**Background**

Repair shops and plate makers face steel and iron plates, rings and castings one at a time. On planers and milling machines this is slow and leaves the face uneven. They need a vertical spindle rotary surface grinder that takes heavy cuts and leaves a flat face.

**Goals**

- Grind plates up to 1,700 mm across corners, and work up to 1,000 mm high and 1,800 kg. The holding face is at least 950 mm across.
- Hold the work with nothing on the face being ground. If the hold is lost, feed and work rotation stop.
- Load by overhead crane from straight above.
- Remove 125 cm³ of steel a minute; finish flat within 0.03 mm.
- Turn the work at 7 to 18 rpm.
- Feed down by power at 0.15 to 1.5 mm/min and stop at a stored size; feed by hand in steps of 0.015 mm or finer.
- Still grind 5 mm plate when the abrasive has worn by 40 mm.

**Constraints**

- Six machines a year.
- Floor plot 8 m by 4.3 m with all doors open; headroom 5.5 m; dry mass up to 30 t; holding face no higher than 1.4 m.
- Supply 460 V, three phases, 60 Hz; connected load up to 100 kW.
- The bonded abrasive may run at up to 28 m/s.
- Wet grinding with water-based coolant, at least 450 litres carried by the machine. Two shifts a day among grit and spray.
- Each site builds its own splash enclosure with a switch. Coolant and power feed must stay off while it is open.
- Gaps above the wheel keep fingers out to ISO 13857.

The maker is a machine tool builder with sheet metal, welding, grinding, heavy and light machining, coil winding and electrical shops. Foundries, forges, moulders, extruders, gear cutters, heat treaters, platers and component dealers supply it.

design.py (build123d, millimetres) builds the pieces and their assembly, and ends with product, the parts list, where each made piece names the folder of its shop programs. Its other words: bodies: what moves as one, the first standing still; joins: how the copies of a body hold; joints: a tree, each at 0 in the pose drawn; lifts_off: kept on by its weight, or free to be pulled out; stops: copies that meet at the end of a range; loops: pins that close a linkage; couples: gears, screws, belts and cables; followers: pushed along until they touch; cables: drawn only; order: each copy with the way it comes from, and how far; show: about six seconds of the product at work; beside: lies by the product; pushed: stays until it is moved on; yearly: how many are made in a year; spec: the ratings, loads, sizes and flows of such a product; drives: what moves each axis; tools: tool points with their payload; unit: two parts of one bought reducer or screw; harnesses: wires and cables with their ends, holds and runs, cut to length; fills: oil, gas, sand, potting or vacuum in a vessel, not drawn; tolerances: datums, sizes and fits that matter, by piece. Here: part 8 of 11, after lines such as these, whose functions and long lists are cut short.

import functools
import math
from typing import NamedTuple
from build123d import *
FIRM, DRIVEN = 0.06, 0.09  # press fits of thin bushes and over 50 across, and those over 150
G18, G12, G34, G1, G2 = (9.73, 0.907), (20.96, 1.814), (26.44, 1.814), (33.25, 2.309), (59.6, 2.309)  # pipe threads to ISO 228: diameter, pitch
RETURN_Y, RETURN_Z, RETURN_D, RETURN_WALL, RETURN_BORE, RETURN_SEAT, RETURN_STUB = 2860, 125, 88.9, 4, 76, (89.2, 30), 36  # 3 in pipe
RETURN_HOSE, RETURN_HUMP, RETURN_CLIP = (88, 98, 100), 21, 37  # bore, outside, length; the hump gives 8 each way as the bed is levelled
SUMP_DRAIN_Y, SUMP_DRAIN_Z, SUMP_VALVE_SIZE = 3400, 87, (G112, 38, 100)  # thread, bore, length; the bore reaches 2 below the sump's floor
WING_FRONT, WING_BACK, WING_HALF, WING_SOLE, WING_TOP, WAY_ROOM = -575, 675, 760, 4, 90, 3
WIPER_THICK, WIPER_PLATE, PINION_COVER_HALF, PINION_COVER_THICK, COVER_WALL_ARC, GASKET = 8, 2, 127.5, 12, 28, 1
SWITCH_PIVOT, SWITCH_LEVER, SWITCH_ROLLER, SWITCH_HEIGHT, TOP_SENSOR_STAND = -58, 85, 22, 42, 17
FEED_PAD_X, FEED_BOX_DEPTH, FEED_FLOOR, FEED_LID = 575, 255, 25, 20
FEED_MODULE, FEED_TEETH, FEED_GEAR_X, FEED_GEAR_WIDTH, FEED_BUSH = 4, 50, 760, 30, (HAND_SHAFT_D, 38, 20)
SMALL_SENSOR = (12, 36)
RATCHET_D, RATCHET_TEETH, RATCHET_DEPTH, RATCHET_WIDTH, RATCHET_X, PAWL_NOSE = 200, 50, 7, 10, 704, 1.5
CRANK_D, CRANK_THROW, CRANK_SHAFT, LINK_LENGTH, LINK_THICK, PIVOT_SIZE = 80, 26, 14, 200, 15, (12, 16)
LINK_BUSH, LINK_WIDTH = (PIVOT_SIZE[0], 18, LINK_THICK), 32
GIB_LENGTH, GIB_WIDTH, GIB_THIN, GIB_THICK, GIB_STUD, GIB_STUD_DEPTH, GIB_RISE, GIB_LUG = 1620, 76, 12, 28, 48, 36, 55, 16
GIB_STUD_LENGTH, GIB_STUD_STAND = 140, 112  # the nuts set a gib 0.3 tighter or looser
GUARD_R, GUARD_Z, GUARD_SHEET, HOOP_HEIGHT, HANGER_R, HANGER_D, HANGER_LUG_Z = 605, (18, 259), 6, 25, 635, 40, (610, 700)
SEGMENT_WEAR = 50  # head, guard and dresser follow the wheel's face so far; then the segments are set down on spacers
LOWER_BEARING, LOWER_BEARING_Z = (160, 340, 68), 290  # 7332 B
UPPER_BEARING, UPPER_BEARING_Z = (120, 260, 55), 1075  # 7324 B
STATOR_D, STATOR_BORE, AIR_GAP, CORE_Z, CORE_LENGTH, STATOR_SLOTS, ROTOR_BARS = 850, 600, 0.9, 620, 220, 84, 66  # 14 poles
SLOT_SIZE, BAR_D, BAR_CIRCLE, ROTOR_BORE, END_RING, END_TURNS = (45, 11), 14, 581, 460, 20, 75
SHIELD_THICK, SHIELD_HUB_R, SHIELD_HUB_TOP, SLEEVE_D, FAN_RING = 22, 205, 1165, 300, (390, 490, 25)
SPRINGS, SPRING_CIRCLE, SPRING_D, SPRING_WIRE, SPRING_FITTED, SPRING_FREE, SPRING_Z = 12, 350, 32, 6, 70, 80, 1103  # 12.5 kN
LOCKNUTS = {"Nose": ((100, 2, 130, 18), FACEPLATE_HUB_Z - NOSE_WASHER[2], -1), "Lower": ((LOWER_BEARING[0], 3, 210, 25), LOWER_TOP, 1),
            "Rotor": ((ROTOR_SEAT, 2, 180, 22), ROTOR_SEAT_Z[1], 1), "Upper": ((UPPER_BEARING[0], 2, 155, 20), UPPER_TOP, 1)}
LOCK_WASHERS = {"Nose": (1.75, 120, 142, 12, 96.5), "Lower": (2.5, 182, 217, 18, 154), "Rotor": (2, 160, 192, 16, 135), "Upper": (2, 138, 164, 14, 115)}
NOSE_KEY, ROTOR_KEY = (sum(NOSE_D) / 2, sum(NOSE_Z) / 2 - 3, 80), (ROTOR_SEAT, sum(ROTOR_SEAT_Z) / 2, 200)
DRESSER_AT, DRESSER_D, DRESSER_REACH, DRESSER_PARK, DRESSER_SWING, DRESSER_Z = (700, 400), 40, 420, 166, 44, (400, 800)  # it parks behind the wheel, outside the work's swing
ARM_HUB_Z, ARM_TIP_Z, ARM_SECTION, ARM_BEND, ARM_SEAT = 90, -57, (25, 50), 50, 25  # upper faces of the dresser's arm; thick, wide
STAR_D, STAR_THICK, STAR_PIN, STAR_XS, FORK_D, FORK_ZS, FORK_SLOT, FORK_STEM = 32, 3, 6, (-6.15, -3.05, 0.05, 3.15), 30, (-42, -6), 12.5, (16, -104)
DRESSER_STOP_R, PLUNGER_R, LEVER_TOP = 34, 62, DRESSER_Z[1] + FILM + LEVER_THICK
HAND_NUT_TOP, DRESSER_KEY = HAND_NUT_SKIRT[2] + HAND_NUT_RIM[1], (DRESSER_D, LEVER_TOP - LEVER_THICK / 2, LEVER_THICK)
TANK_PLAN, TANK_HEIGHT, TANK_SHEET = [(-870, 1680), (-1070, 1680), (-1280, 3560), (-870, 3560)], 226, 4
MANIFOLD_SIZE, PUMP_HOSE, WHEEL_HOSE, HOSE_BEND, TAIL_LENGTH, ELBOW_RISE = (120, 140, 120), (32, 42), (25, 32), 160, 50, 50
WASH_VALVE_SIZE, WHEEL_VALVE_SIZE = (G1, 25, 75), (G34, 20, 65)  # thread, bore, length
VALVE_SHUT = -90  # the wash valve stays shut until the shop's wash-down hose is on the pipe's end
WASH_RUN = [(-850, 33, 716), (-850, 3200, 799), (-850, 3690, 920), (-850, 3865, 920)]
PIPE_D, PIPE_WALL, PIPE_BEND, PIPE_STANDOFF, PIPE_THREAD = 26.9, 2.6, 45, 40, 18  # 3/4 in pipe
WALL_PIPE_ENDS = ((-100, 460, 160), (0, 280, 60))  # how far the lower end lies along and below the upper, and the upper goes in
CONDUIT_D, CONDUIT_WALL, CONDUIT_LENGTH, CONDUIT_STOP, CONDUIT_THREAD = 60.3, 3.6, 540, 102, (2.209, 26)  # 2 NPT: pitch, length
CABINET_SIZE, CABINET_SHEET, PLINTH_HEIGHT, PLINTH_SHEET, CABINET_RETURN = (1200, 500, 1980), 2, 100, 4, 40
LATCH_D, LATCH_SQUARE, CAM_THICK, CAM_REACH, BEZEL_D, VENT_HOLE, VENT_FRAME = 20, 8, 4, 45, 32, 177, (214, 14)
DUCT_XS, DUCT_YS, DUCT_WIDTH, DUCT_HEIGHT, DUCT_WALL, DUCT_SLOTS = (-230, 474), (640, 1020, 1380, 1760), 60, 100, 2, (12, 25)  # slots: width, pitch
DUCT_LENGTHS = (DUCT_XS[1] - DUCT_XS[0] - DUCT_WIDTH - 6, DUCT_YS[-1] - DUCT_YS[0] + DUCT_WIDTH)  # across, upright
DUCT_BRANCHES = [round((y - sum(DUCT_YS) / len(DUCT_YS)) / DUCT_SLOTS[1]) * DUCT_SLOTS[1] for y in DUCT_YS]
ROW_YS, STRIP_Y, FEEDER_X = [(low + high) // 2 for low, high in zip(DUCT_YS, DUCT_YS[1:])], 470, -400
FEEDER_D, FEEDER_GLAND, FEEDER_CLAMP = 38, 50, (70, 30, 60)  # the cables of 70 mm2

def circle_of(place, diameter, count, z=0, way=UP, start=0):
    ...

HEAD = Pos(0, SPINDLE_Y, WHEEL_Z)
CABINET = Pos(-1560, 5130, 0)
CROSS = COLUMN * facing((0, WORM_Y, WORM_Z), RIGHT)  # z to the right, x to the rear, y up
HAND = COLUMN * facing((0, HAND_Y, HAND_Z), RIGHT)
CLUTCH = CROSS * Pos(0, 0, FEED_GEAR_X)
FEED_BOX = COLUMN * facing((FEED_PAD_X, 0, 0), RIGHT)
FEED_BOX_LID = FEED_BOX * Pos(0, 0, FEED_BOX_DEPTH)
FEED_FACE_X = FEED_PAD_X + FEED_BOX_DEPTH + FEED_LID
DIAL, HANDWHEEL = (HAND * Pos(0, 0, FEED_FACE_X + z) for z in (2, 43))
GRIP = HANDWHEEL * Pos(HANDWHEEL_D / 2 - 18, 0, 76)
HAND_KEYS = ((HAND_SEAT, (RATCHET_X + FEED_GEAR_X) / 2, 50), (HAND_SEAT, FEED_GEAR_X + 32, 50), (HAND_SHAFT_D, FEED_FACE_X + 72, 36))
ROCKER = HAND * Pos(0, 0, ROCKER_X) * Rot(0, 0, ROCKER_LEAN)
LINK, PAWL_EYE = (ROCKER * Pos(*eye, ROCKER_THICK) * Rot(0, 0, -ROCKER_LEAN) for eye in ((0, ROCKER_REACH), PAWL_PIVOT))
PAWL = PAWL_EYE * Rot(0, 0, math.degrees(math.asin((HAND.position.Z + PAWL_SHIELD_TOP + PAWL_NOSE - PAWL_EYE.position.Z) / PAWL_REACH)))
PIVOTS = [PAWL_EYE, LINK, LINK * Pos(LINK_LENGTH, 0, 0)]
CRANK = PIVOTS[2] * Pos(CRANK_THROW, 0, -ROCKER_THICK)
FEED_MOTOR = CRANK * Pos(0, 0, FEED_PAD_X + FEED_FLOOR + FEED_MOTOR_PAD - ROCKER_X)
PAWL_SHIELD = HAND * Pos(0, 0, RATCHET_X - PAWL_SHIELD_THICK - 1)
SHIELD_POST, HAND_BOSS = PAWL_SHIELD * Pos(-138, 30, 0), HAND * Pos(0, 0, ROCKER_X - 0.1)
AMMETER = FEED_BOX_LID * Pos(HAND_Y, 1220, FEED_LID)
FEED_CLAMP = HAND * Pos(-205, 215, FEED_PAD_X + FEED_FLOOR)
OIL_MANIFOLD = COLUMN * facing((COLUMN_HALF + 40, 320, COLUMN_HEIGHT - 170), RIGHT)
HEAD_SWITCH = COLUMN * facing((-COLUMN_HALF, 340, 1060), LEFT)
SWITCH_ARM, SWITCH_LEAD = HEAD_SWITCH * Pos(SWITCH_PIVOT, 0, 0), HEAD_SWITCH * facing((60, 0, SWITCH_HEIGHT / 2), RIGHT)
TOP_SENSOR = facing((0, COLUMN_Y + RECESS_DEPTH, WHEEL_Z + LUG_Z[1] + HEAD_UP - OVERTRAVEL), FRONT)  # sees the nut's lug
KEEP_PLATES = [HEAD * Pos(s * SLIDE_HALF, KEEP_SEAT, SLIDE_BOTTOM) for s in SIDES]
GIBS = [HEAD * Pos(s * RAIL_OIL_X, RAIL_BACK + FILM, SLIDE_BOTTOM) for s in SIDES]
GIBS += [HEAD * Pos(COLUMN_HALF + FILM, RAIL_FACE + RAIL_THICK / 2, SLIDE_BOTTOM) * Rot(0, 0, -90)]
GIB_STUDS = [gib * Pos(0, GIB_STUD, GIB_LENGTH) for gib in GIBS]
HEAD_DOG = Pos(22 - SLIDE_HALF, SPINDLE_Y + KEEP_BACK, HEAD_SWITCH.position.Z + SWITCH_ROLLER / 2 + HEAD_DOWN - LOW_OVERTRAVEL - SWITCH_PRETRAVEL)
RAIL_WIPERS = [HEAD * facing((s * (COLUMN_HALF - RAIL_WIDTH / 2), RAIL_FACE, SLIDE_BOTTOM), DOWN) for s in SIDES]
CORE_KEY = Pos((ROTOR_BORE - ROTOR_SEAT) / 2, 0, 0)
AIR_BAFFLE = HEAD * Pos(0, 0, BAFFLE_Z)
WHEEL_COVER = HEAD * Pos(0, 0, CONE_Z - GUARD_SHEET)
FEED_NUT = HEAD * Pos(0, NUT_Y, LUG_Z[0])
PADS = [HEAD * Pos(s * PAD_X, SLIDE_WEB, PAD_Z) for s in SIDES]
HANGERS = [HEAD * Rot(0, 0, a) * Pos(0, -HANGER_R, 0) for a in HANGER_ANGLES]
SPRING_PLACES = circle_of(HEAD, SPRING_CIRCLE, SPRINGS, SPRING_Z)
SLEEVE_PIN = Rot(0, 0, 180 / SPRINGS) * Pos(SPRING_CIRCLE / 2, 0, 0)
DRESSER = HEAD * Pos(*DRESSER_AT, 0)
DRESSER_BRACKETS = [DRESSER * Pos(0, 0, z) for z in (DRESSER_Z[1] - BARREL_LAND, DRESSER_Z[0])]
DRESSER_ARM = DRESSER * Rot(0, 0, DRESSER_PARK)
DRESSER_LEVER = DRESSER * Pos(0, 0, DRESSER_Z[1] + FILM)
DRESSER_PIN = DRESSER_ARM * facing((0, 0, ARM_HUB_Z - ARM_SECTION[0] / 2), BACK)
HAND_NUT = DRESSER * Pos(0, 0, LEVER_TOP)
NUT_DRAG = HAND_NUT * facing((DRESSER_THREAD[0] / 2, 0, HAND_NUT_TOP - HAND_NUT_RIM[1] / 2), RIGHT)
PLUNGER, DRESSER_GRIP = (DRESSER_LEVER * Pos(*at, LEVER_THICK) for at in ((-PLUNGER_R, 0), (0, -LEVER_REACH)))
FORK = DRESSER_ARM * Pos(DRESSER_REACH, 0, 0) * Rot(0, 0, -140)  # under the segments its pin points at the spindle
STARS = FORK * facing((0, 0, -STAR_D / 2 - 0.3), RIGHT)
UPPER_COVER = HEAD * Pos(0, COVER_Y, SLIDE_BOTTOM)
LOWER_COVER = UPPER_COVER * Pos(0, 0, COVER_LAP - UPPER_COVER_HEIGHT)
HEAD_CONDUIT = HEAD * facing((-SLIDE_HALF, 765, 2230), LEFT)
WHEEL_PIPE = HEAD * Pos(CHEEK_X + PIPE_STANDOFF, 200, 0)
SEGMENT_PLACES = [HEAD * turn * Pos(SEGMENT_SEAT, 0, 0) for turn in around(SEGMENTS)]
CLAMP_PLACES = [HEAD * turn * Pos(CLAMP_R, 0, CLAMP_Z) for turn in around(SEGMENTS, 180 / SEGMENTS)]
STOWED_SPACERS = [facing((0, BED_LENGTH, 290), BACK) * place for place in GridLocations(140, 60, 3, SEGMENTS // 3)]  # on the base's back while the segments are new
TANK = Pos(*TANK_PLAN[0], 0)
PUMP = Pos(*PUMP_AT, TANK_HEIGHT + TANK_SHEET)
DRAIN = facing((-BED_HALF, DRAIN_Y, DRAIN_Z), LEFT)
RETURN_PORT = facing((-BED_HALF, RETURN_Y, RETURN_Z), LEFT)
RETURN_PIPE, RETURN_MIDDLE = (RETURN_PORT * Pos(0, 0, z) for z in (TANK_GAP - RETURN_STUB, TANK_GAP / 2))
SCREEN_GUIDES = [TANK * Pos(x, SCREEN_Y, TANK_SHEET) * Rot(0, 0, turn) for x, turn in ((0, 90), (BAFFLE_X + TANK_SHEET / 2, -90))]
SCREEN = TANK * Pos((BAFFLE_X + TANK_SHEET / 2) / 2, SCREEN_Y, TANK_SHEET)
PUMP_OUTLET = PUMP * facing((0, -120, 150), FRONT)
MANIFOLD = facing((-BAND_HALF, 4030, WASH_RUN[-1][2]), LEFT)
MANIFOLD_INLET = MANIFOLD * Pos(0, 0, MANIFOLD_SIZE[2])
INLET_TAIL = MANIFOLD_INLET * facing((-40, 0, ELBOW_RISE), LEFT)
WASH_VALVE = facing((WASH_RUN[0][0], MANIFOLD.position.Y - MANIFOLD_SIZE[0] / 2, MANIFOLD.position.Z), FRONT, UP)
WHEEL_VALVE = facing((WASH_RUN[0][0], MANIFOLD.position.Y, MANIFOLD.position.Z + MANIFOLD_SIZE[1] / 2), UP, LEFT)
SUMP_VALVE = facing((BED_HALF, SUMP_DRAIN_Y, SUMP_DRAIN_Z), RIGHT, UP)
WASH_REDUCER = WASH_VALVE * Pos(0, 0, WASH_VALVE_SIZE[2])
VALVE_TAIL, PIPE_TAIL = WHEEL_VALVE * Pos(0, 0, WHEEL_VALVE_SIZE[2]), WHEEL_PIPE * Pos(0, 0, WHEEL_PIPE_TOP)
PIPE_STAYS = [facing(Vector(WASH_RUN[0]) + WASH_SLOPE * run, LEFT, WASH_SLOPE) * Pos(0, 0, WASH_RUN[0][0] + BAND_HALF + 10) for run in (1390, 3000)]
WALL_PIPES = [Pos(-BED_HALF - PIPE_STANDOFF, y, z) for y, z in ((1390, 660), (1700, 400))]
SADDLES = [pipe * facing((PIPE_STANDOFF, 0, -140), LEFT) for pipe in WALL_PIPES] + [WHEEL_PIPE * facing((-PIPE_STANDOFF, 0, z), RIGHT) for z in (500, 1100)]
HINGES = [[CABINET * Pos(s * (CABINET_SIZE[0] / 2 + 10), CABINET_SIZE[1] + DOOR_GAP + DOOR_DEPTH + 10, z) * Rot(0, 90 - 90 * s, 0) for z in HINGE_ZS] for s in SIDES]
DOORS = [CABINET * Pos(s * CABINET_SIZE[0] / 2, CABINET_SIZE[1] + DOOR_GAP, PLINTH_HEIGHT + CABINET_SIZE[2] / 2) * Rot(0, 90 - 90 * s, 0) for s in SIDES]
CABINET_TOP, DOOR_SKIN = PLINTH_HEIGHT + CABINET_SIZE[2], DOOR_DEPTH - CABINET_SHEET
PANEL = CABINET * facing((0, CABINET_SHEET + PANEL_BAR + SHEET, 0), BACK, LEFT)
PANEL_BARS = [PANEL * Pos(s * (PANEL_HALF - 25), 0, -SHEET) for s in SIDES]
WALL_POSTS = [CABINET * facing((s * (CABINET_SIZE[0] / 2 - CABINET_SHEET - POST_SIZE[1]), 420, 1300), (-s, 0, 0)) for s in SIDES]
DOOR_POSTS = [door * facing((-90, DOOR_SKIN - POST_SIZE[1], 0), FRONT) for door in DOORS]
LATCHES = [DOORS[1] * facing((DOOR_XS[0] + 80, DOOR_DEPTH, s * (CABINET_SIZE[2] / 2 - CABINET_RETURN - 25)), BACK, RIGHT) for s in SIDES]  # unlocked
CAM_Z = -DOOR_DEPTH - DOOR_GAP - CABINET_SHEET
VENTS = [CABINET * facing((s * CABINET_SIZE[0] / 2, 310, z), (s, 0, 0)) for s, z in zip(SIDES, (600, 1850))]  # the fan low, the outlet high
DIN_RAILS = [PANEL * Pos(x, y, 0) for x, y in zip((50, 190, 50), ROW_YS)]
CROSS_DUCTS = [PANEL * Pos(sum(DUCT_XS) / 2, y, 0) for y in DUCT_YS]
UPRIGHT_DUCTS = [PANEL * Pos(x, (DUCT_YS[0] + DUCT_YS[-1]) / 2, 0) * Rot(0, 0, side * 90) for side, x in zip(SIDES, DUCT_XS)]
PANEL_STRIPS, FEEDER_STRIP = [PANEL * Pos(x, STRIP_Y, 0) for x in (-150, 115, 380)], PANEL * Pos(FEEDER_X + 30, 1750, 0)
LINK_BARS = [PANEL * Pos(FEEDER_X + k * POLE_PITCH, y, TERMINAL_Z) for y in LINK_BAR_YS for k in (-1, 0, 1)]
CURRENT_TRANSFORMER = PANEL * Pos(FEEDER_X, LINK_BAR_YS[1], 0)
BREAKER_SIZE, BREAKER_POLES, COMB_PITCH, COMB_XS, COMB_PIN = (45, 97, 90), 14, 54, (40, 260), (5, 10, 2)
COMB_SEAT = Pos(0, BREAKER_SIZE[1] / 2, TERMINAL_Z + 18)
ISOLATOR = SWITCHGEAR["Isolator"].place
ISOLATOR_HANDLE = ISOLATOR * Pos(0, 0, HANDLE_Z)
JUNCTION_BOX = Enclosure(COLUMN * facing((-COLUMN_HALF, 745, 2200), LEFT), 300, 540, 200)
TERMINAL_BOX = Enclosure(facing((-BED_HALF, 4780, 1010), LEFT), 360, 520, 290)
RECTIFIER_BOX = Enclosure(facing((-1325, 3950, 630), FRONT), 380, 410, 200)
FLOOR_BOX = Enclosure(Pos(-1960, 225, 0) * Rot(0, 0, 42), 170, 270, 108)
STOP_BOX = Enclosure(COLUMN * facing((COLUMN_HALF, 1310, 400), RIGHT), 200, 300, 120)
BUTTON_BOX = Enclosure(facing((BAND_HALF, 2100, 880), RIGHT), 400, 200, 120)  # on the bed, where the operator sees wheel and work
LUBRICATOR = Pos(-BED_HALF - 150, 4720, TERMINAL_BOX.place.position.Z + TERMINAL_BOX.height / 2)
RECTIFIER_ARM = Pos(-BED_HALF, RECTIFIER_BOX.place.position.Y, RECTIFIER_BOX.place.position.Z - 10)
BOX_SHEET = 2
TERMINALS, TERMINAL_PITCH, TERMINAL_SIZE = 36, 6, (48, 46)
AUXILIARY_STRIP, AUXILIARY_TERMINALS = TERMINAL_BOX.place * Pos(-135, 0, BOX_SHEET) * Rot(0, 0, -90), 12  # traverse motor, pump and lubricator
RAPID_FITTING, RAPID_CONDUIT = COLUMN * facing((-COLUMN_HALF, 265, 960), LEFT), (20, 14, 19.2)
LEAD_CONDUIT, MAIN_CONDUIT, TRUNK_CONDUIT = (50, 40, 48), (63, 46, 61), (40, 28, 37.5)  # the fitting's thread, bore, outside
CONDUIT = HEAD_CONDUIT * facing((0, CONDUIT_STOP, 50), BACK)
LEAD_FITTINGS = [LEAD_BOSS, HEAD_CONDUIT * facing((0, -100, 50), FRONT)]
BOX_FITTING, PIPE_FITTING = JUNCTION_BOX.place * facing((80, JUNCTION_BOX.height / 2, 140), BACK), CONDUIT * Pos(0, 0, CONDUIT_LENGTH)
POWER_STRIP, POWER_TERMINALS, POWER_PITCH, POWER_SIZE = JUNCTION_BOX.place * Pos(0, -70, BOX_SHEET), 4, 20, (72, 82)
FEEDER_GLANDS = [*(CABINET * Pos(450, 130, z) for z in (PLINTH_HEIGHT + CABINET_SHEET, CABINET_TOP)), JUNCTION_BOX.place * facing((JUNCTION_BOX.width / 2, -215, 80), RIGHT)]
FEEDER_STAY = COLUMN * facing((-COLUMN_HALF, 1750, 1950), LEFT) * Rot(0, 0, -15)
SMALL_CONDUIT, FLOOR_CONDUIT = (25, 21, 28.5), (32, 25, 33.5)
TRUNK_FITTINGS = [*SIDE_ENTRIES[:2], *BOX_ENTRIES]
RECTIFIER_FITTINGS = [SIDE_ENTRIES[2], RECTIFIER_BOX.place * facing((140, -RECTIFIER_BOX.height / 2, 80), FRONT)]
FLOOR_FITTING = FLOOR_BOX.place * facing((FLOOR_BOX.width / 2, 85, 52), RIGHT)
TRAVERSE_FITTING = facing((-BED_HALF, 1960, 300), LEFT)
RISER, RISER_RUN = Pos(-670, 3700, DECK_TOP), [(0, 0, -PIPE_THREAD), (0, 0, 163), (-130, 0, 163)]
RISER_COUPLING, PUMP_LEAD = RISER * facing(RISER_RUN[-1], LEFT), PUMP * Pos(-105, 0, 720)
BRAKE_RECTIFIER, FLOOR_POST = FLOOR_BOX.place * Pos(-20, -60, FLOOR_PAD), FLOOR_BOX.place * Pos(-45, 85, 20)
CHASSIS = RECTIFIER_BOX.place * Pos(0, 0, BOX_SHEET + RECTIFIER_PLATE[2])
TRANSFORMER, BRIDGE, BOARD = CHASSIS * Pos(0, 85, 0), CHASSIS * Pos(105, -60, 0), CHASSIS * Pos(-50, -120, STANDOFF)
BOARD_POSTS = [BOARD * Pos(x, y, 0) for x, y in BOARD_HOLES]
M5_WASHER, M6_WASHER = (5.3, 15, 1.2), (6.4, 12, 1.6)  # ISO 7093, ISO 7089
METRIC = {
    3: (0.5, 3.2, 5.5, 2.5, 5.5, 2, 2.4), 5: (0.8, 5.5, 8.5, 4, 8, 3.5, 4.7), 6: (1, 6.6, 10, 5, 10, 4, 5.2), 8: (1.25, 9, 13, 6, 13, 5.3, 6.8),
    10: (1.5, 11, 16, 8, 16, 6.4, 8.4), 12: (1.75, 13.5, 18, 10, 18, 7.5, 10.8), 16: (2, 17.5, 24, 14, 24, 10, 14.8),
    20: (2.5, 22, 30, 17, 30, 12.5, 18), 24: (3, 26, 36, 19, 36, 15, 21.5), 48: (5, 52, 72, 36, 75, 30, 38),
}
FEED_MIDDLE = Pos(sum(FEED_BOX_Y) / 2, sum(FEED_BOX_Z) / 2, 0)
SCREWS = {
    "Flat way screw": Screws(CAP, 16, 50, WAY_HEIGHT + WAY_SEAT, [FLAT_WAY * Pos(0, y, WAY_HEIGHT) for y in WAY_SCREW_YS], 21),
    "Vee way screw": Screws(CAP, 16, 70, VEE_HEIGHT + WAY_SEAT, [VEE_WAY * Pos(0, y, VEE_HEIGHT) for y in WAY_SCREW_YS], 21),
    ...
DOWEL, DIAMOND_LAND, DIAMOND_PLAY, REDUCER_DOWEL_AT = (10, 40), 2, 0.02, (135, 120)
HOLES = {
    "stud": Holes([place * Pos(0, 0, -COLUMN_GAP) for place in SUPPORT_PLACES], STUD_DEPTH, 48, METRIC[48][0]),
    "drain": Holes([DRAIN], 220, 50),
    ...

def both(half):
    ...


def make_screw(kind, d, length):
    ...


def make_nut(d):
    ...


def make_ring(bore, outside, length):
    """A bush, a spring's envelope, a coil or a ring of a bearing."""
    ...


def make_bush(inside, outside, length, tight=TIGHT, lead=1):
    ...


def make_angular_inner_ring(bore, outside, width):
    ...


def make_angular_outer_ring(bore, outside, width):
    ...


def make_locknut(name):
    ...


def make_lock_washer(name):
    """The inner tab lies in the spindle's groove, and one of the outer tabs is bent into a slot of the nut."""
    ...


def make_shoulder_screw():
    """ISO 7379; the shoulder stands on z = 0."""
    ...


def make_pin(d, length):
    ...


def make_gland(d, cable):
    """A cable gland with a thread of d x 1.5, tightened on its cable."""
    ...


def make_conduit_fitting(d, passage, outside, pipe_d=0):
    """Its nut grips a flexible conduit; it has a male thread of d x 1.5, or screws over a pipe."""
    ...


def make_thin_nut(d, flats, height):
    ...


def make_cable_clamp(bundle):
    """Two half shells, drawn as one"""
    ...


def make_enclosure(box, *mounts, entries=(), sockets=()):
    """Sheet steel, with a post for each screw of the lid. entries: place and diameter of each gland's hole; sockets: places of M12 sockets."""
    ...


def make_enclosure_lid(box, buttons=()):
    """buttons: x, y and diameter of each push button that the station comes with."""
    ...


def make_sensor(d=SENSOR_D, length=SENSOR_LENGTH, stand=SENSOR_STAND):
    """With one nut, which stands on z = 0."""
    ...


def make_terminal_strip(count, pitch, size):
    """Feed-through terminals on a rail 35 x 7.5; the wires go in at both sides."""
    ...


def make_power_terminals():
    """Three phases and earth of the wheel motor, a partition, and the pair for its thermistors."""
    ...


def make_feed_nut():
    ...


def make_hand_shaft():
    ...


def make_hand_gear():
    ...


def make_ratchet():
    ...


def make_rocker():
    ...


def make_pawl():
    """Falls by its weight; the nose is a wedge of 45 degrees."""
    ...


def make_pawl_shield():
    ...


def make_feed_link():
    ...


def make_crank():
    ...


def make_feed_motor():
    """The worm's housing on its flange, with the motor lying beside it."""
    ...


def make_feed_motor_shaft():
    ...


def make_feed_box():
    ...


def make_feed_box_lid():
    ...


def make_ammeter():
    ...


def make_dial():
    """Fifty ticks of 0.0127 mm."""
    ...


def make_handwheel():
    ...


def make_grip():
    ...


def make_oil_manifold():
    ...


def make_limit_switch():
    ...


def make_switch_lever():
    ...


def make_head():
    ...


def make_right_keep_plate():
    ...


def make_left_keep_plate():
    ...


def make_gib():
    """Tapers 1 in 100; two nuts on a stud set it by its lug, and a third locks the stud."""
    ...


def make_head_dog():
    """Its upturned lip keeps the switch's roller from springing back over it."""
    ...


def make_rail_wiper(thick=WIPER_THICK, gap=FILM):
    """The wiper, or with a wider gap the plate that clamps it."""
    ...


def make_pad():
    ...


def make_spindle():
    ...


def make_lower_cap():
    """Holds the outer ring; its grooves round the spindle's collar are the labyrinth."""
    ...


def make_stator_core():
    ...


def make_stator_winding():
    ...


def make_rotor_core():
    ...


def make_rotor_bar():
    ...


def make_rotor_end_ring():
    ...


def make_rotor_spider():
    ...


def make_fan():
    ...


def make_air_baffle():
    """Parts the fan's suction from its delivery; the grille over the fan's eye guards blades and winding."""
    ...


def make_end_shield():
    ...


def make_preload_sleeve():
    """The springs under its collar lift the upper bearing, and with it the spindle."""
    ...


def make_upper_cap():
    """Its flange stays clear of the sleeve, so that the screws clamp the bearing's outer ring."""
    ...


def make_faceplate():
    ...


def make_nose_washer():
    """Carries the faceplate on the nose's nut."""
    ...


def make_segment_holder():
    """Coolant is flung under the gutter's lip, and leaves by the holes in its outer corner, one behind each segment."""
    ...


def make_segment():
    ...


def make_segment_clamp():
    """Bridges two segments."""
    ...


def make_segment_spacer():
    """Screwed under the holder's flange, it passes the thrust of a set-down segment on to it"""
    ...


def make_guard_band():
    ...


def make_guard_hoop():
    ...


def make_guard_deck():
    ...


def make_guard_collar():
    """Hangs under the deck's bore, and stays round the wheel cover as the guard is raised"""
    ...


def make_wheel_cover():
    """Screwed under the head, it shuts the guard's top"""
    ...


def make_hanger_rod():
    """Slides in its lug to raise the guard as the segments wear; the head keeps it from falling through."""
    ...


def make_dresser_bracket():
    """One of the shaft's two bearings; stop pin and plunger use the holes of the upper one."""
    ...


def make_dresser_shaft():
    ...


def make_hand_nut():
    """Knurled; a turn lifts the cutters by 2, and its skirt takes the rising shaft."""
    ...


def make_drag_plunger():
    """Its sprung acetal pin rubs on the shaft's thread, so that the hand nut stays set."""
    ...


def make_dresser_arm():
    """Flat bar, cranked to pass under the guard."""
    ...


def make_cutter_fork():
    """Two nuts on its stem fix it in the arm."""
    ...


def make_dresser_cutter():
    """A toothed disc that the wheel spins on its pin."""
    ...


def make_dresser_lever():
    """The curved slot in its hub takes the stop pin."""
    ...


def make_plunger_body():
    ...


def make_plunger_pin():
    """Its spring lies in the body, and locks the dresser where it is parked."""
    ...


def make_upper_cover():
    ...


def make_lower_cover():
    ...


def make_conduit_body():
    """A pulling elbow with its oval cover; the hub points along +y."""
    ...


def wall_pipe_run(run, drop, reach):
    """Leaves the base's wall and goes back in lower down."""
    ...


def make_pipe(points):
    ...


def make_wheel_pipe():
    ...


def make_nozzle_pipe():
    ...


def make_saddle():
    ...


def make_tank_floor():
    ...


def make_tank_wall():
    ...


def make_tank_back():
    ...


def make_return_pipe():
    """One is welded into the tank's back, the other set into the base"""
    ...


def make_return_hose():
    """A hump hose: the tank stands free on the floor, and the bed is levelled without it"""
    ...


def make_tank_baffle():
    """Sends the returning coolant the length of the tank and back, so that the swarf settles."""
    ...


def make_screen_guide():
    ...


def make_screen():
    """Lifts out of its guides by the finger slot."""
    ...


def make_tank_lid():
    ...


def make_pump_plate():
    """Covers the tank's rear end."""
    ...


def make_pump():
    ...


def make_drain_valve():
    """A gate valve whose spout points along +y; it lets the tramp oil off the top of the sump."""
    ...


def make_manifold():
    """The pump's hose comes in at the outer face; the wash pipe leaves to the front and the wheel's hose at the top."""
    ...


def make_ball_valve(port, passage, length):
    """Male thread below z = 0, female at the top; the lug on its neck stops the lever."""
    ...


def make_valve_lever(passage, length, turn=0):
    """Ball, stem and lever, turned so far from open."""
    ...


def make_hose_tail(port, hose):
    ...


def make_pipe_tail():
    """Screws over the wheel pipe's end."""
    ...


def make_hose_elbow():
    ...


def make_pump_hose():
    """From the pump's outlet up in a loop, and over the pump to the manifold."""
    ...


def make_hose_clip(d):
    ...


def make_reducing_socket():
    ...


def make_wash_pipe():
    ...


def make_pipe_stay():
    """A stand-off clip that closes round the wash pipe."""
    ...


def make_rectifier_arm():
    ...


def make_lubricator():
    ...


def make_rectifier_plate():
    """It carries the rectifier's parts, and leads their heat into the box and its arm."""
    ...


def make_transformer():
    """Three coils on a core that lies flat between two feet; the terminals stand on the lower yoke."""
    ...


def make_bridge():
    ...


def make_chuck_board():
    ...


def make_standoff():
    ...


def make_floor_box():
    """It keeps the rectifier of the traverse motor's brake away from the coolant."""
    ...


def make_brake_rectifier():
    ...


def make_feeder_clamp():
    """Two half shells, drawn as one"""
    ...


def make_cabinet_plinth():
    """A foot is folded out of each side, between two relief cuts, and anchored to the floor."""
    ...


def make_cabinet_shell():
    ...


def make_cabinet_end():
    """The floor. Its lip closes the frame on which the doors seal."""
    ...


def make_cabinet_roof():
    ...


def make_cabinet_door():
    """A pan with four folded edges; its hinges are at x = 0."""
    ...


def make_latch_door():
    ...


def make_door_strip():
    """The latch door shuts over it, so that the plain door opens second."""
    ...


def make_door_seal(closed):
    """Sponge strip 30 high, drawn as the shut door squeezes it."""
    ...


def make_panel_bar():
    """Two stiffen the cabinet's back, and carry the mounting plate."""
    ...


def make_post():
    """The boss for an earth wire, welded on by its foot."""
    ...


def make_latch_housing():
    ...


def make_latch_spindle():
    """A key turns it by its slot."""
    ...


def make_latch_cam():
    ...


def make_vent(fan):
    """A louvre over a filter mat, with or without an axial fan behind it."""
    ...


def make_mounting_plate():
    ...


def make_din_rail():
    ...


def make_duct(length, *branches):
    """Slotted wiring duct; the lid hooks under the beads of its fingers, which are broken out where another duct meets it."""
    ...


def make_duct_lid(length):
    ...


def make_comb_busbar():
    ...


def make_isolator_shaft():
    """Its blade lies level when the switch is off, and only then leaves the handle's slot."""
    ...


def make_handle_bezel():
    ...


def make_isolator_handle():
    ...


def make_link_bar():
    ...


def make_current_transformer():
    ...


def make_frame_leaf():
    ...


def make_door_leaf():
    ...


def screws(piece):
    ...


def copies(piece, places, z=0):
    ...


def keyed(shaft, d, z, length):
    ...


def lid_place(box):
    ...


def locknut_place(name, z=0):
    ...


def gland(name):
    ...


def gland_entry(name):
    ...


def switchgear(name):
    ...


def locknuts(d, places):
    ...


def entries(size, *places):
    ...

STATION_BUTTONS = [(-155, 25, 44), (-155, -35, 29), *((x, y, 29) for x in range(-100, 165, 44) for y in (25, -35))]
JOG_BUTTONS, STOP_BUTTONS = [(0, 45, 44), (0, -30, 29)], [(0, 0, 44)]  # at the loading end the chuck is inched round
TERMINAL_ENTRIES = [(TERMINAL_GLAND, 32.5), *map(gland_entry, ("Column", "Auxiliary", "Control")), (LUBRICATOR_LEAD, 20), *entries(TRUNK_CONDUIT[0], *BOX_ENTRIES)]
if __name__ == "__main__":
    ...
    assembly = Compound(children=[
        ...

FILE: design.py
        HAND * make_hand_shaft(),  # Hand shaft-1
        *[keyed(HAND, *key) for key in HAND_KEYS[:2]],  # Hand gear key
        HAND * Pos(0, 0, FEED_GEAR_X) * make_hand_gear(),  # Hand gear-1
        HAND * Pos(0, 0, RATCHET_X) * make_ratchet(),  # Feed ratchet-1
        ROCKER * make_rocker(),  # Feed rocker-1
        PAWL * Pos(0, 0, (PIVOT_SIZE[1] - LINK_THICK) / 2) * make_pawl(),  # Feed pawl-1
        PAWL_SHIELD * make_pawl_shield(),  # Pawl shield-1
        LINK * Pos(0, 0, (PIVOT_SIZE[1] - LINK_THICK) / 2) * make_feed_link(),  # Feed link-1
        *copies(make_bush(*LINK_BUSH, lead=0.5), PIVOTS[1:], (PIVOT_SIZE[1] - LINK_THICK) / 2),  # Link bush
        *copies(make_shoulder_screw(), PIVOTS),  # Shoulder screw
        CRANK * make_crank(),  # Feed crank-1
        FEED_MOTOR * make_feed_motor(),  # Feed motor case-1
        FEED_MOTOR * make_feed_motor_shaft(),  # Feed motor shaft-1
        DIAL * make_dial(),  # Feed dial-1
        keyed(HAND, *HAND_KEYS[2]),  # Feed key-3
        HANDWHEEL * make_handwheel(),  # Handwheel-1
        GRIP * make_grip(),  # Machine handle-1
        FEED_BOX * FEED_MIDDLE * make_feed_box(),  # Feed box-1
        FEED_BOX_LID * FEED_MIDDLE * make_feed_box_lid(),  # Feed box lid-1
        HAND_BOSS * Pos(0, 0, -FEED_BUSH[2]) * make_bush(*FEED_BUSH, FIRM),  # Feed bush-1
        *copies(make_bush(*FEED_BUSH, FIRM), [HAND, CROSS], FEED_FACE_X - FEED_LID),  # Feed bush
        *copies(make_bush(*FEED_BUSH, FIRM), [CLUTCH * Pos(0, 0, -20), CLUTCH * Pos(0, 0, 45), ROCKER]),  # Feed bush
        AMMETER * make_ammeter(),  # Ammeter-1
        FEED_CLAMP * make_cable_clamp(6),  # Feed cable clamp-1
        OIL_MANIFOLD * make_oil_manifold(),  # Oil manifold-1
        HEAD_SWITCH * make_limit_switch(),  # Head limit switch-1
        SWITCH_ARM * make_switch_lever(),  # Head switch lever-1
        TOP_SENSOR * make_sensor(*SMALL_SENSOR, TOP_SENSOR_STAND),  # Head top sensor-1
        RAPID_FITTING * make_conduit_fitting(*RAPID_CONDUIT),  # Motor conduit fitting-1
        gland("Column"),  # Column gland-1
        gland("Feed box"),  # Feed box gland-1
        *map(gland, ("Auxiliary", "Control", "Station")),  # Gland M25
        *map(gland, ("Stop", "Roof", "Switch")),  # Gland M16
        gland("Hose"),  # Hose gland-1

        HEAD * make_head(),  # Head-1
        KEEP_PLATES[0] * make_left_keep_plate(),  # Left keep plate-1
        KEEP_PLATES[1] * make_right_keep_plate(),  # Right keep plate-1
        *copies(make_gib(), GIBS),  # Taper gib
        *copies(make_screw("ROD", 12, GIB_STUD_LENGTH), GIB_STUDS, GIB_STUD_STAND),  # Gib stud
        *copies(make_nut(12), GIB_STUDS, GIB_RISE - METRIC[12][6]),  # Gib nut
        *copies(make_nut(12), GIB_STUDS, GIB_RISE + GIB_LUG),  # Gib nut
        *copies(make_nut(12), GIB_STUDS),  # Gib nut
        FEED_NUT * make_feed_nut(),  # Feed nut-1
        HEAD_DOG * make_head_dog(),  # Head dog-1
        *copies(make_rail_wiper(), RAIL_WIPERS),  # Rail wiper
        *copies(make_rail_wiper(WIPER_PLATE, WAY_ROOM), RAIL_WIPERS, WIPER_THICK),  # Rail wiper plate
        *copies(make_pad(), PADS),  # Slide pad
        HEAD * make_spindle(),  # Spindle-1
        HEAD * Pos(0, 0, LOWER_BEARING_Z) * make_angular_inner_ring(*LOWER_BEARING),  # Lower bearing inner ring-1
        HEAD * Pos(0, 0, LOWER_BEARING_Z) * make_angular_outer_ring(*LOWER_BEARING),  # Lower bearing outer ring-1
        locknut_place("Lower") * make_lock_washer("Lower"),  # Lower lock washer-1
        locknut_place("Lower", LOCK_WASHERS["Lower"][0]) * make_locknut("Lower"),  # Lower locknut-1
        HEAD * make_lower_cap(),  # Lower bearing cap-1
        HEAD * Pos(0, 0, CORE_Z) * make_stator_core(),  # Stator core-1
        HEAD * Pos(0, 0, CORE_Z) * make_stator_winding(),  # Stator winding-1
        *copies(make_pin(*DOWEL), HOLES["stator dowel"].places, -DOWEL[1]),  # Dowel
        HEAD * Pos(0, 0, CORE_Z) * make_rotor_core(),  # Rotor core-1
        *copies(make_rotor_bar(), circle_of(HEAD, BAR_CIRCLE, ROTOR_BARS, CORE_Z)),  # Rotor bar
        *copies(make_rotor_end_ring(), [HEAD * Pos(0, 0, z) for z in (-END_RING, CORE_LENGTH)], CORE_Z),  # Rotor end ring
        HEAD * make_rotor_spider(),  # Rotor spider-1
        *[keyed(place, *ROTOR_KEY) for place in (HEAD, HEAD * CORE_KEY)],  # Rotor key
        locknut_place("Rotor") * make_lock_washer("Rotor"),  # Rotor lock washer-1
        locknut_place("Rotor", LOCK_WASHERS["Rotor"][0]) * make_locknut("Rotor"),  # Rotor locknut-1
        HEAD * Pos(0, 0, CORE_Z + CORE_LENGTH) * make_fan(),  # Rotor fan-1
        AIR_BAFFLE * make_air_baffle(),  # Air baffle-1
        HEAD * make_end_shield(),  # End shield-1
        *copies(make_ring(SPRING_D - 2 * SPRING_WIRE, SPRING_D, SPRING_FITTED), SPRING_PLACES),  # Preload spring
        HEAD * SLEEVE_PIN * Pos(0, 0, SHIELD_HUB_TOP - 27) * make_pin(12, 60),  # Sleeve pin-1
        HEAD * make_preload_sleeve(),  # Preload sleeve-1
        HEAD * Pos(0, 0, UPPER_BEARING_Z) * make_angular_inner_ring(*UPPER_BEARING),  # Upper bearing inner ring-1
        HEAD * Pos(0, 0, UPPER_BEARING_Z) * make_angular_outer_ring(*UPPER_BEARING),  # Upper bearing outer ring-1
        locknut_place("Upper") * make_lock_washer("Upper"),  # Upper lock washer-1
        locknut_place("Upper", LOCK_WASHERS["Upper"][0]) * make_locknut("Upper"),  # Upper locknut-1
        HEAD * make_upper_cap(),  # Upper bearing cap-1
        keyed(HEAD, *NOSE_KEY),  # Nose key-1
        HEAD * make_faceplate(),  # Faceplate-1
        HEAD * Pos(0, 0, LOCKNUTS["Nose"][1]) * make_nose_washer(),  # Nose washer-1
        locknut_place("Nose") * make_lock_washer("Nose"),  # Nose lock washer-1
        locknut_place("Nose", LOCK_WASHERS["Nose"][0]) * make_locknut("Nose"),  # Nose locknut-1
        HEAD * make_segment_holder(),  # Segment holder-1
        *copies(make_segment(), SEGMENT_PLACES),  # Wheel segment
        *copies(make_segment_clamp(), CLAMP_PLACES),  # Segment clamp
        *copies(make_segment_spacer(), STOWED_SPACERS),  # Segment spacer
        HEAD * Pos(0, 0, GUARD_Z[0]) * make_guard_band(),  # Wheel guard band-1
        HEAD * Pos(0, 0, GUARD_Z[1] - HOOP_HEIGHT) * make_guard_hoop(),  # Wheel guard hoop-1
        HEAD * Pos(0, 0, GUARD_Z[1]) * make_guard_deck(),  # Wheel guard deck-1
        HEAD * Pos(0, 0, GUARD_Z[1] - SEGMENT_WEAR) * make_guard_collar(),  # Wheel guard collar-1
        WHEEL_COVER * make_wheel_cover(),  # Wheel cover-1
        *copies(make_hanger_rod(), HANGERS),  # Hanger rod
        *copies(make_nut(24), HANGERS, GUARD_Z[1] - METRIC[24][6]),  # Hanger nut
        *copies(make_dresser_bracket(), DRESSER_BRACKETS),  # Dresser bracket
        DRESSER * Pos(0, DRESSER_STOP_R, DRESSER_Z[1] - 20) * make_pin(10, 30),  # Dresser stop pin-1
        DRESSER * make_dresser_shaft(),  # Dresser shaft-1
        DRESSER_ARM * make_dresser_arm(),  # Dresser arm-1
        DRESSER_PIN * Pos(0, 0, -25) * make_pin(8, 50),  # Dresser cross pin-1
        FORK * make_cutter_fork(),  # Cutter fork-1
        *[FORK * Pos(0, 0, z) * make_nut(FORK_STEM[0]) for z in (ARM_TIP_Z, ARM_TIP_Z - ARM_SECTION[0] - METRIC[FORK_STEM[0]][6])],  # Fork nut
        STARS * Pos(0, 0, -14) * make_pin(STAR_PIN, 28),  # Cutter pin-1
        *copies(make_dresser_cutter(), [STARS * Pos(0, 0, x) for x in STAR_XS]),  # Dresser cutter
        DRESSER_LEVER * make_dresser_lever(),  # Dresser lever-1
        keyed(DRESSER, *DRESSER_KEY),  # Dresser key-1
        HAND_NUT * make_hand_nut(),  # Dresser hand nut-1
        NUT_DRAG * make_drag_plunger(),  # Drag spring plunger-1
        PLUNGER * make_plunger_body(),  # Plunger body-1
        PLUNGER * make_plunger_pin(),  # Plunger pin-1
        DRESSER_GRIP * make_grip(),  # Machine handle-2
        UPPER_COVER * make_upper_cover(),  # Upper slide cover-1
        LOWER_COVER * make_lower_cover(),  # Lower slide cover-1
        HEAD_CONDUIT * make_conduit_body(),  # Conduit body-1
        CONDUIT * make_ring(CONDUIT_D - 2 * CONDUIT_WALL, CONDUIT_D, CONDUIT_LENGTH),  # Head conduit-1
        *copies(make_conduit_fitting(*LEAD_CONDUIT), LEAD_FITTINGS),  # Lead conduit fitting
        *copies(make_conduit_fitting(*TRUNK_CONDUIT), TRUNK_FITTINGS),  # Trunk conduit fitting
        PIPE_FITTING * make_conduit_fitting(*MAIN_CONDUIT, CONDUIT_D),  # Conduit coupling-1
        BOX_FITTING * make_conduit_fitting(*MAIN_CONDUIT),  # Main conduit fitting-1
        BOX_FITTING * Pos(0, 0, -BOX_SHEET) * make_thin_nut(MAIN_CONDUIT[0], 70, 6),  # Conduit locknut-1
        *copies(make_power_terminals(), [POWER_STRIP, FEEDER_STRIP]),  # Power terminals
        WHEEL_PIPE * make_wheel_pipe(),  # Wheel coolant pipe-1
        HEAD * make_nozzle_pipe(),  # Nozzle pipe-1
        PIPE_TAIL * make_pipe_tail(),  # Wheel pipe tail-1

        TANK * make_tank_floor(),  # Tank floor-1
        TANK * make_tank_wall(),  # Tank wall-1
        TANK * make_tank_back(),  # Tank back-1
        *copies(make_return_pipe(), [RETURN_PIPE, RETURN_PORT * Pos(0, 0, -RETURN_SEAT[1])]),  # Return pipe
        RETURN_MIDDLE * make_return_hose(),  # Return hose-1
        *copies(make_hose_clip(RETURN_HOSE[1]), [RETURN_MIDDLE * Pos(0, 0, z) * Rot(0, 0, 180) for z in both(RETURN_CLIP)]),  # Return hose clip
        SUMP_VALVE * make_ball_valve(*SUMP_VALVE_SIZE),  # Sump valve body-1
        SUMP_VALVE * make_valve_lever(*SUMP_VALVE_SIZE[1:], VALVE_SHUT),  # Sump valve lever-1
        TANK * make_tank_baffle(),  # Tank baffle-1
        *copies(make_screen_guide(), SCREEN_GUIDES),  # Screen guide
        SCREEN * make_screen(),  # Tank screen-1

        TANK * Pos(0, 0, TANK_HEIGHT) * make_tank_lid(),  # Tank lid-1
        TANK * Pos(0, 0, TANK_HEIGHT) * make_pump_plate(),  # Pump plate-1
        PUMP * make_pump(),  # Coolant pump-1
        DRAIN * make_drain_valve(),  # Drain valve-1
        MANIFOLD * make_manifold(),  # Coolant manifold-1
        PUMP_OUTLET * make_hose_tail(G1, PUMP_HOSE),  # Pump tail-1
        Pos(PUMP_OUTLET.position) * make_pump_hose(),  # Pump hose-1
        *copies(make_hose_clip(PUMP_HOSE[1]), [PUMP_OUTLET, INLET_TAIL], 32),  # Hose clip
        MANIFOLD_INLET * make_hose_elbow(),  # Inlet elbow-1
        WASH_VALVE * make_ball_valve(*WASH_VALVE_SIZE),  # Wash valve body-1
        WASH_VALVE * make_valve_lever(*WASH_VALVE_SIZE[1:], VALVE_SHUT),  # Wash valve lever-1
        WASH_REDUCER * make_reducing_socket(),  # Reducing socket-1
        WHEEL_VALVE * make_ball_valve(*WHEEL_VALVE_SIZE),  # Wheel valve body-1
        WHEEL_VALVE * make_valve_lever(*WHEEL_VALVE_SIZE[1:]),  # Wheel valve lever-1
        VALVE_TAIL * make_hose_tail(G34, WHEEL_HOSE),  # Wheel valve tail-1
        Pos(WASH_RUN[0]) * make_wash_pipe(),  # Wash pipe-1
        *copies(make_pipe_stay(), PIPE_STAYS),  # Pipe stay
        WALL_PIPES[0] * make_pipe(wall_pipe_run(*WALL_PIPE_ENDS[0])),  # Long wall conduit-1
        WALL_PIPES[1] * make_pipe(wall_pipe_run(*WALL_PIPE_ENDS[1])),  # Short wall conduit-1
        *copies(make_saddle(), SADDLES),  # Pipe saddle
        JUNCTION_BOX.place * make_enclosure(JUNCTION_BOX, "Box screw", "Power strip screw", entries=[(BOX_FITTING, MAIN_CONDUIT[0] + 1), *entries(FEEDER_GLAND, FEEDER_GLANDS[2])]),  # Junction box-1
        lid_place(JUNCTION_BOX) * make_enclosure_lid(JUNCTION_BOX),  # Junction box lid-1
        TERMINAL_BOX.place * make_enclosure(TERMINAL_BOX, "Box screw", "Lubricator screw", "Terminal strip screw", entries=TERMINAL_ENTRIES),  # Terminal box-1
        lid_place(TERMINAL_BOX) * make_enclosure_lid(TERMINAL_BOX),  # Terminal box lid-1
        LUBRICATOR * make_lubricator(),  # Lubricator-1
        RECTIFIER_ARM * make_rectifier_arm(),  # Rectifier arm-1
        RECTIFIER_BOX.place * make_enclosure(RECTIFIER_BOX, "Box screw", "Chassis screw", entries=entries(SMALL_CONDUIT[0], RECTIFIER_FITTINGS[1])),  # Rectifier box-1
        lid_place(RECTIFIER_BOX) * make_enclosure_lid(RECTIFIER_BOX),  # Rectifier box lid-1
        BUTTON_BOX.place * make_enclosure(BUTTON_BOX, "Box screw", entries=[gland_entry("Station")]),  # Button station box-1
        lid_place(BUTTON_BOX) * make_enclosure_lid(BUTTON_BOX, STATION_BUTTONS),  # Button station lid-1
        STOP_BOX.place * make_enclosure(STOP_BOX, "Box screw", entries=[gland_entry("Stop")]),  # Stop station box-1
        lid_place(STOP_BOX) * make_enclosure_lid(STOP_BOX, STOP_BUTTONS),  # Stop station lid-1
        FLOOR_BOX.place * make_floor_box(),  # Floor box-1
        lid_place(FLOOR_BOX) * make_enclosure_lid(FLOOR_BOX),  # Floor box lid-1
        BRAKE_RECTIFIER * make_brake_rectifier(),  # Brake rectifier-1
        FLOOR_FITTING * make_conduit_fitting(*FLOOR_CONDUIT),  # Floor conduit fitting-1
        AUXILIARY_STRIP * make_terminal_strip(AUXILIARY_TERMINALS, TERMINAL_PITCH, TERMINAL_SIZE),  # Auxiliary terminals-1
        TRAVERSE_FITTING * make_conduit_fitting(*RAPID_CONDUIT),  # Motor conduit fitting-2
        RISER * make_pipe(RISER_RUN),  # Pump riser-1
        RISER_COUPLING * make_conduit_fitting(*SMALL_CONDUIT, PIPE_D),  # Riser coupling-1
        *copies(make_conduit_fitting(*SMALL_CONDUIT), RECTIFIER_FITTINGS),  # Small conduit fitting
        *copies(make_gland(FEEDER_GLAND, FEEDER_D), FEEDER_GLANDS),  # Feeder gland
        FEEDER_STAY * make_feeder_clamp(),  # Feeder clamp-1
        *locknuts(FEEDER_GLAND, FEEDER_GLANDS),  # Locknut M50
        *locknuts(TRUNK_CONDUIT[0], TRUNK_FITTINGS),  # Locknut M40
        *locknuts(BEZEL_D, [FLOOR_FITTING, ISOLATOR_HANDLE]),  # Locknut M32
        *locknuts(SMALL_CONDUIT[0], RECTIFIER_FITTINGS),  # Locknut M25
        *locknuts(LATCH_D, LATCHES),  # Locknut M20
        CHASSIS * make_rectifier_plate(),  # Rectifier plate-1
        TRANSFORMER * make_transformer(),  # Chuck transformer-1
        BRIDGE * make_bridge(),  # Diode bridge-1
        *copies(make_standoff(), BOARD_POSTS),  # Board standoff
        BOARD * make_chuck_board(),  # Chuck board-1

        CABINET * make_cabinet_plinth(),  # Cabinet plinth-1
        CABINET * Pos(0, 0, PLINTH_HEIGHT) * make_cabinet_end(),  # Cabinet end-1
        CABINET * Pos(0, 0, CABINET_TOP) * make_cabinet_roof(),  # Cabinet roof-1
        CABINET * Pos(0, 0, PLINTH_HEIGHT + CABINET_SHEET) * make_cabinet_shell(),  # Cabinet shell-1
        *copies(make_panel_bar(), PANEL_BARS),  # Panel bar
        *copies(make_post(), WALL_POSTS + DOOR_POSTS),  # Weld post
        VENTS[0] * make_vent(True),  # Filter fan-1
        VENTS[1] * make_vent(False),  # Outlet filter-1
        PANEL * make_mounting_plate(),  # Mounting plate-1
        *copies(make_din_rail(), DIN_RAILS),  # Mounting rail
        *copies(make_duct(DUCT_LENGTHS[0]), CROSS_DUCTS),  # Cross duct
        *copies(make_duct(DUCT_LENGTHS[1], *DUCT_BRANCHES), UPRIGHT_DUCTS),  # Upright duct
        *copies(make_duct_lid(DUCT_LENGTHS[0]), CROSS_DUCTS, DUCT_HEIGHT),  # Cross duct lid
        *copies(make_duct_lid(DUCT_LENGTHS[1]), UPRIGHT_DUCTS, DUCT_HEIGHT),  # Upright duct lid
        switchgear("Earth bar"),  # Earth bar-1
        switchgear("Isolator"),  # Isolator-1
        switchgear("Wheel fuses"),  # Wheel fuses-1
        switchgear("Line contactor"),  # Line contactor-1
        switchgear("Soft starter"),  # Soft starter-1
        switchgear("Inverter"),  # Inverter-1
        switchgear("Service fuses"),  # Service fuses-1
        switchgear("Branch fuses"),  # Branch fuses-1
        switchgear("Drive contactor"),  # Drive contactor-1
        switchgear("Head contactor"),  # Head contactor-1
        switchgear("Table contactor"),  # Table contactor-1
        switchgear("Pump contactor"),  # Pump contactor-1
        switchgear("Supply breaker"),  # Supply breaker-1
        switchgear("Magnet breaker"),  # Magnet breaker-1
        switchgear("Head breaker"),  # Head breaker-1
        switchgear("Table breaker"),  # Table breaker-1
        switchgear("Pump breaker"),  # Pump breaker-1
        switchgear("Chuck breaker"),  # Chuck breaker-1
        switchgear("Controller"),  # Controller-1
        switchgear("Safety relay"),  # Safety relay-1
        switchgear("Control fuses"),  # Control fuses-1
        switchgear("Power supply"),  # Power supply-1
        PANEL * Pos(COMB_XS[1], ROW_YS[1], 0) * COMB_SEAT * make_comb_busbar(),  # Comb busbar-1
        ISOLATOR * make_isolator_shaft(),  # Isolator shaft-1
        *copies(make_link_bar(), LINK_BARS),  # Link bar
        CURRENT_TRANSFORMER * make_current_transformer(),  # Current transformer-1
        DOORS[0] * make_cabinet_door(),  # Cabinet door-1
        DOORS[0] * make_door_strip(),  # Door strip-1
        DOORS[0] * make_door_seal(False),  # Door seal-1
        DOORS[1] * make_latch_door(),  # Latch door-1
        DOORS[1] * make_door_seal(True),  # Latch door seal-1
        *copies(make_latch_housing(), LATCHES),  # Latch housing
        *copies(make_latch_spindle(), LATCHES),  # Latch spindle
        *copies(make_latch_cam(), LATCHES, CAM_Z),  # Latch cam
        *copies(make_ring(*M5_WASHER), SCREWS["Cam screw"].places, -M5_WASHER[2]),  # Cam washer
        ISOLATOR_HANDLE * make_handle_bezel(),  # Handle bezel-1
        ISOLATOR_HANDLE * make_isolator_handle(),  # Isolator handle-1
        *copies(make_frame_leaf(), sum(HINGES, [])),  # Hinge frame leaf
        *copies(make_door_leaf(), sum(HINGES, [])),  # Hinge door leaf
        *copies(make_pin(8, 80), sum(HINGES, []), -40),  # Hinge pin

        *screws("Cap screw M16x50"),  # Cap screw M16x50
        *screws("Cap screw M16x70"),  # Cap screw M16x70
        *screws("Cap screw M10x20"),  # Cap screw M10x20
        *screws("Cap screw M12x40"),  # Cap screw M12x40
        *screws("Traverse set screw"),  # Traverse set screw
        *screws("Cap screw M8x16"),  # Cap screw M8x16
        *screws("Cap screw M6x16"),  # Cap screw M6x16
        *screws("Cap screw M6x20"),  # Cap screw M6x20
        *screws("Cap screw M6x50"),  # Cap screw M6x50
        *screws("Cap screw M5x12"),  # Cap screw M5x12
        *screws("Countersunk screw M6x25"),  # Countersunk screw M6x25
        *screws("Cap screw M6x35"),  # Cap screw M6x35
        *screws("Cap screw M8x20"),  # Cap screw M8x20
        *screws("Cap screw M5x25"),  # Cap screw M5x25
        *screws("Cap screw M5x10"),  # Cap screw M5x10
        *screws("Cap screw M8x25"),  # Cap screw M8x25
        *screws("Set screw M8x16"),  # Set screw M8x16
        *screws("Arm block set screw"),  # Arm block set screw
        *screws("Cap screw M10x35"),  # Cap screw M10x35
        *screws("Ring gear screw"),  # Ring gear screw
        *screws("Cap screw M12x30"),  # Cap screw M12x30
        *screws("Rail screw"),  # Rail screw
        *screws("Cap screw M5x16"),  # Cap screw M5x16
        *screws("Hexagon screw M12x35"),  # Hexagon screw M12x35
        *screws("Set screw M8x10"),  # Set screw M8x10
        *screws("Cap screw M8x45"),  # Cap screw M8x45
        *screws("Crank set screw"),  # Crank set screw
        *screws("Head switch screw"),  # Head switch screw
        *screws("Cap screw M20x80"),  # Cap screw M20x80
        *screws("Cap screw M12x150"),  # Cap screw M12x150
        *screws("Pad screw"),  # Pad screw
        *screws("Hexagon screw M8x16"),  # Hexagon screw M8x16
        *screws("Earth screw"),  # Earth screw
        *screws("Cap screw M6x10"),  # Cap screw M6x10
        *screws("Board screw"),  # Board screw
    ])


GREY, LIGHT, YELLOW, BROWN = "#8b919a paint", "#b9bec6 paint", "#f2e430 paint", "#55301f paint"
BLUE, CREAM, DARK, SLATE = "#1f4470 paint", "#efe3c4 paint", "#26262a paint", "#5c625e paint"
IRON, DUCTILE, STEEL, C45, BRONZE = "cast iron GJL-300", "ductile iron", "mild steel S235", "steel C45", "bronze CuSn12"
ORDINALS = ("First", "Second", "Third", "Fourth", "Fifth", "Sixth", "Seventh", "Eighth", "Ninth", "Tenth", "Eleventh", "Twelfth")
CHUCK_REDUCER_NAME = "bevel-helical reducer 25:1, 600 N m, input up to 3000 rpm, hollow shaft 50"
CLUTCH_NAME = "electromagnetic tooth clutch with stationary coil 24 V 30 W, 100 N m"
ENCODER_NAME = "absolute multi-turn encoder 24 V, IO-Link, 8192 steps, hollow shaft 30 with clamping ring, IP65, with terminals"
HANDLE_NAME = "door-coupled rotary handle IP65, lockable, with door interlock"
LATCH_NAME = "quarter-turn latch IP65 with detent spring"


def made(material, finish, *names, **more):
    return {name: {"folder": name.lower().replace(" ", "_"), "material": material, "finish": finish, **more} for name in names}


def bought(what, kilograms, finish="steel", material="steel", **more):
    """kilograms: the mass of each piece of the unit, by name."""
    return {name: {"bought": what, "finish": finish, "material": material, "grams": round(1000 * kg), **more} for name, kg in kilograms.items()}


def spot(place, x=0, y=0, z=0):
    return [round(v, 3) for v in (place * Pos(x, y, z)).position]


def way_of(place):
    return [round(v, 6) for v in place.z_axis.direction]
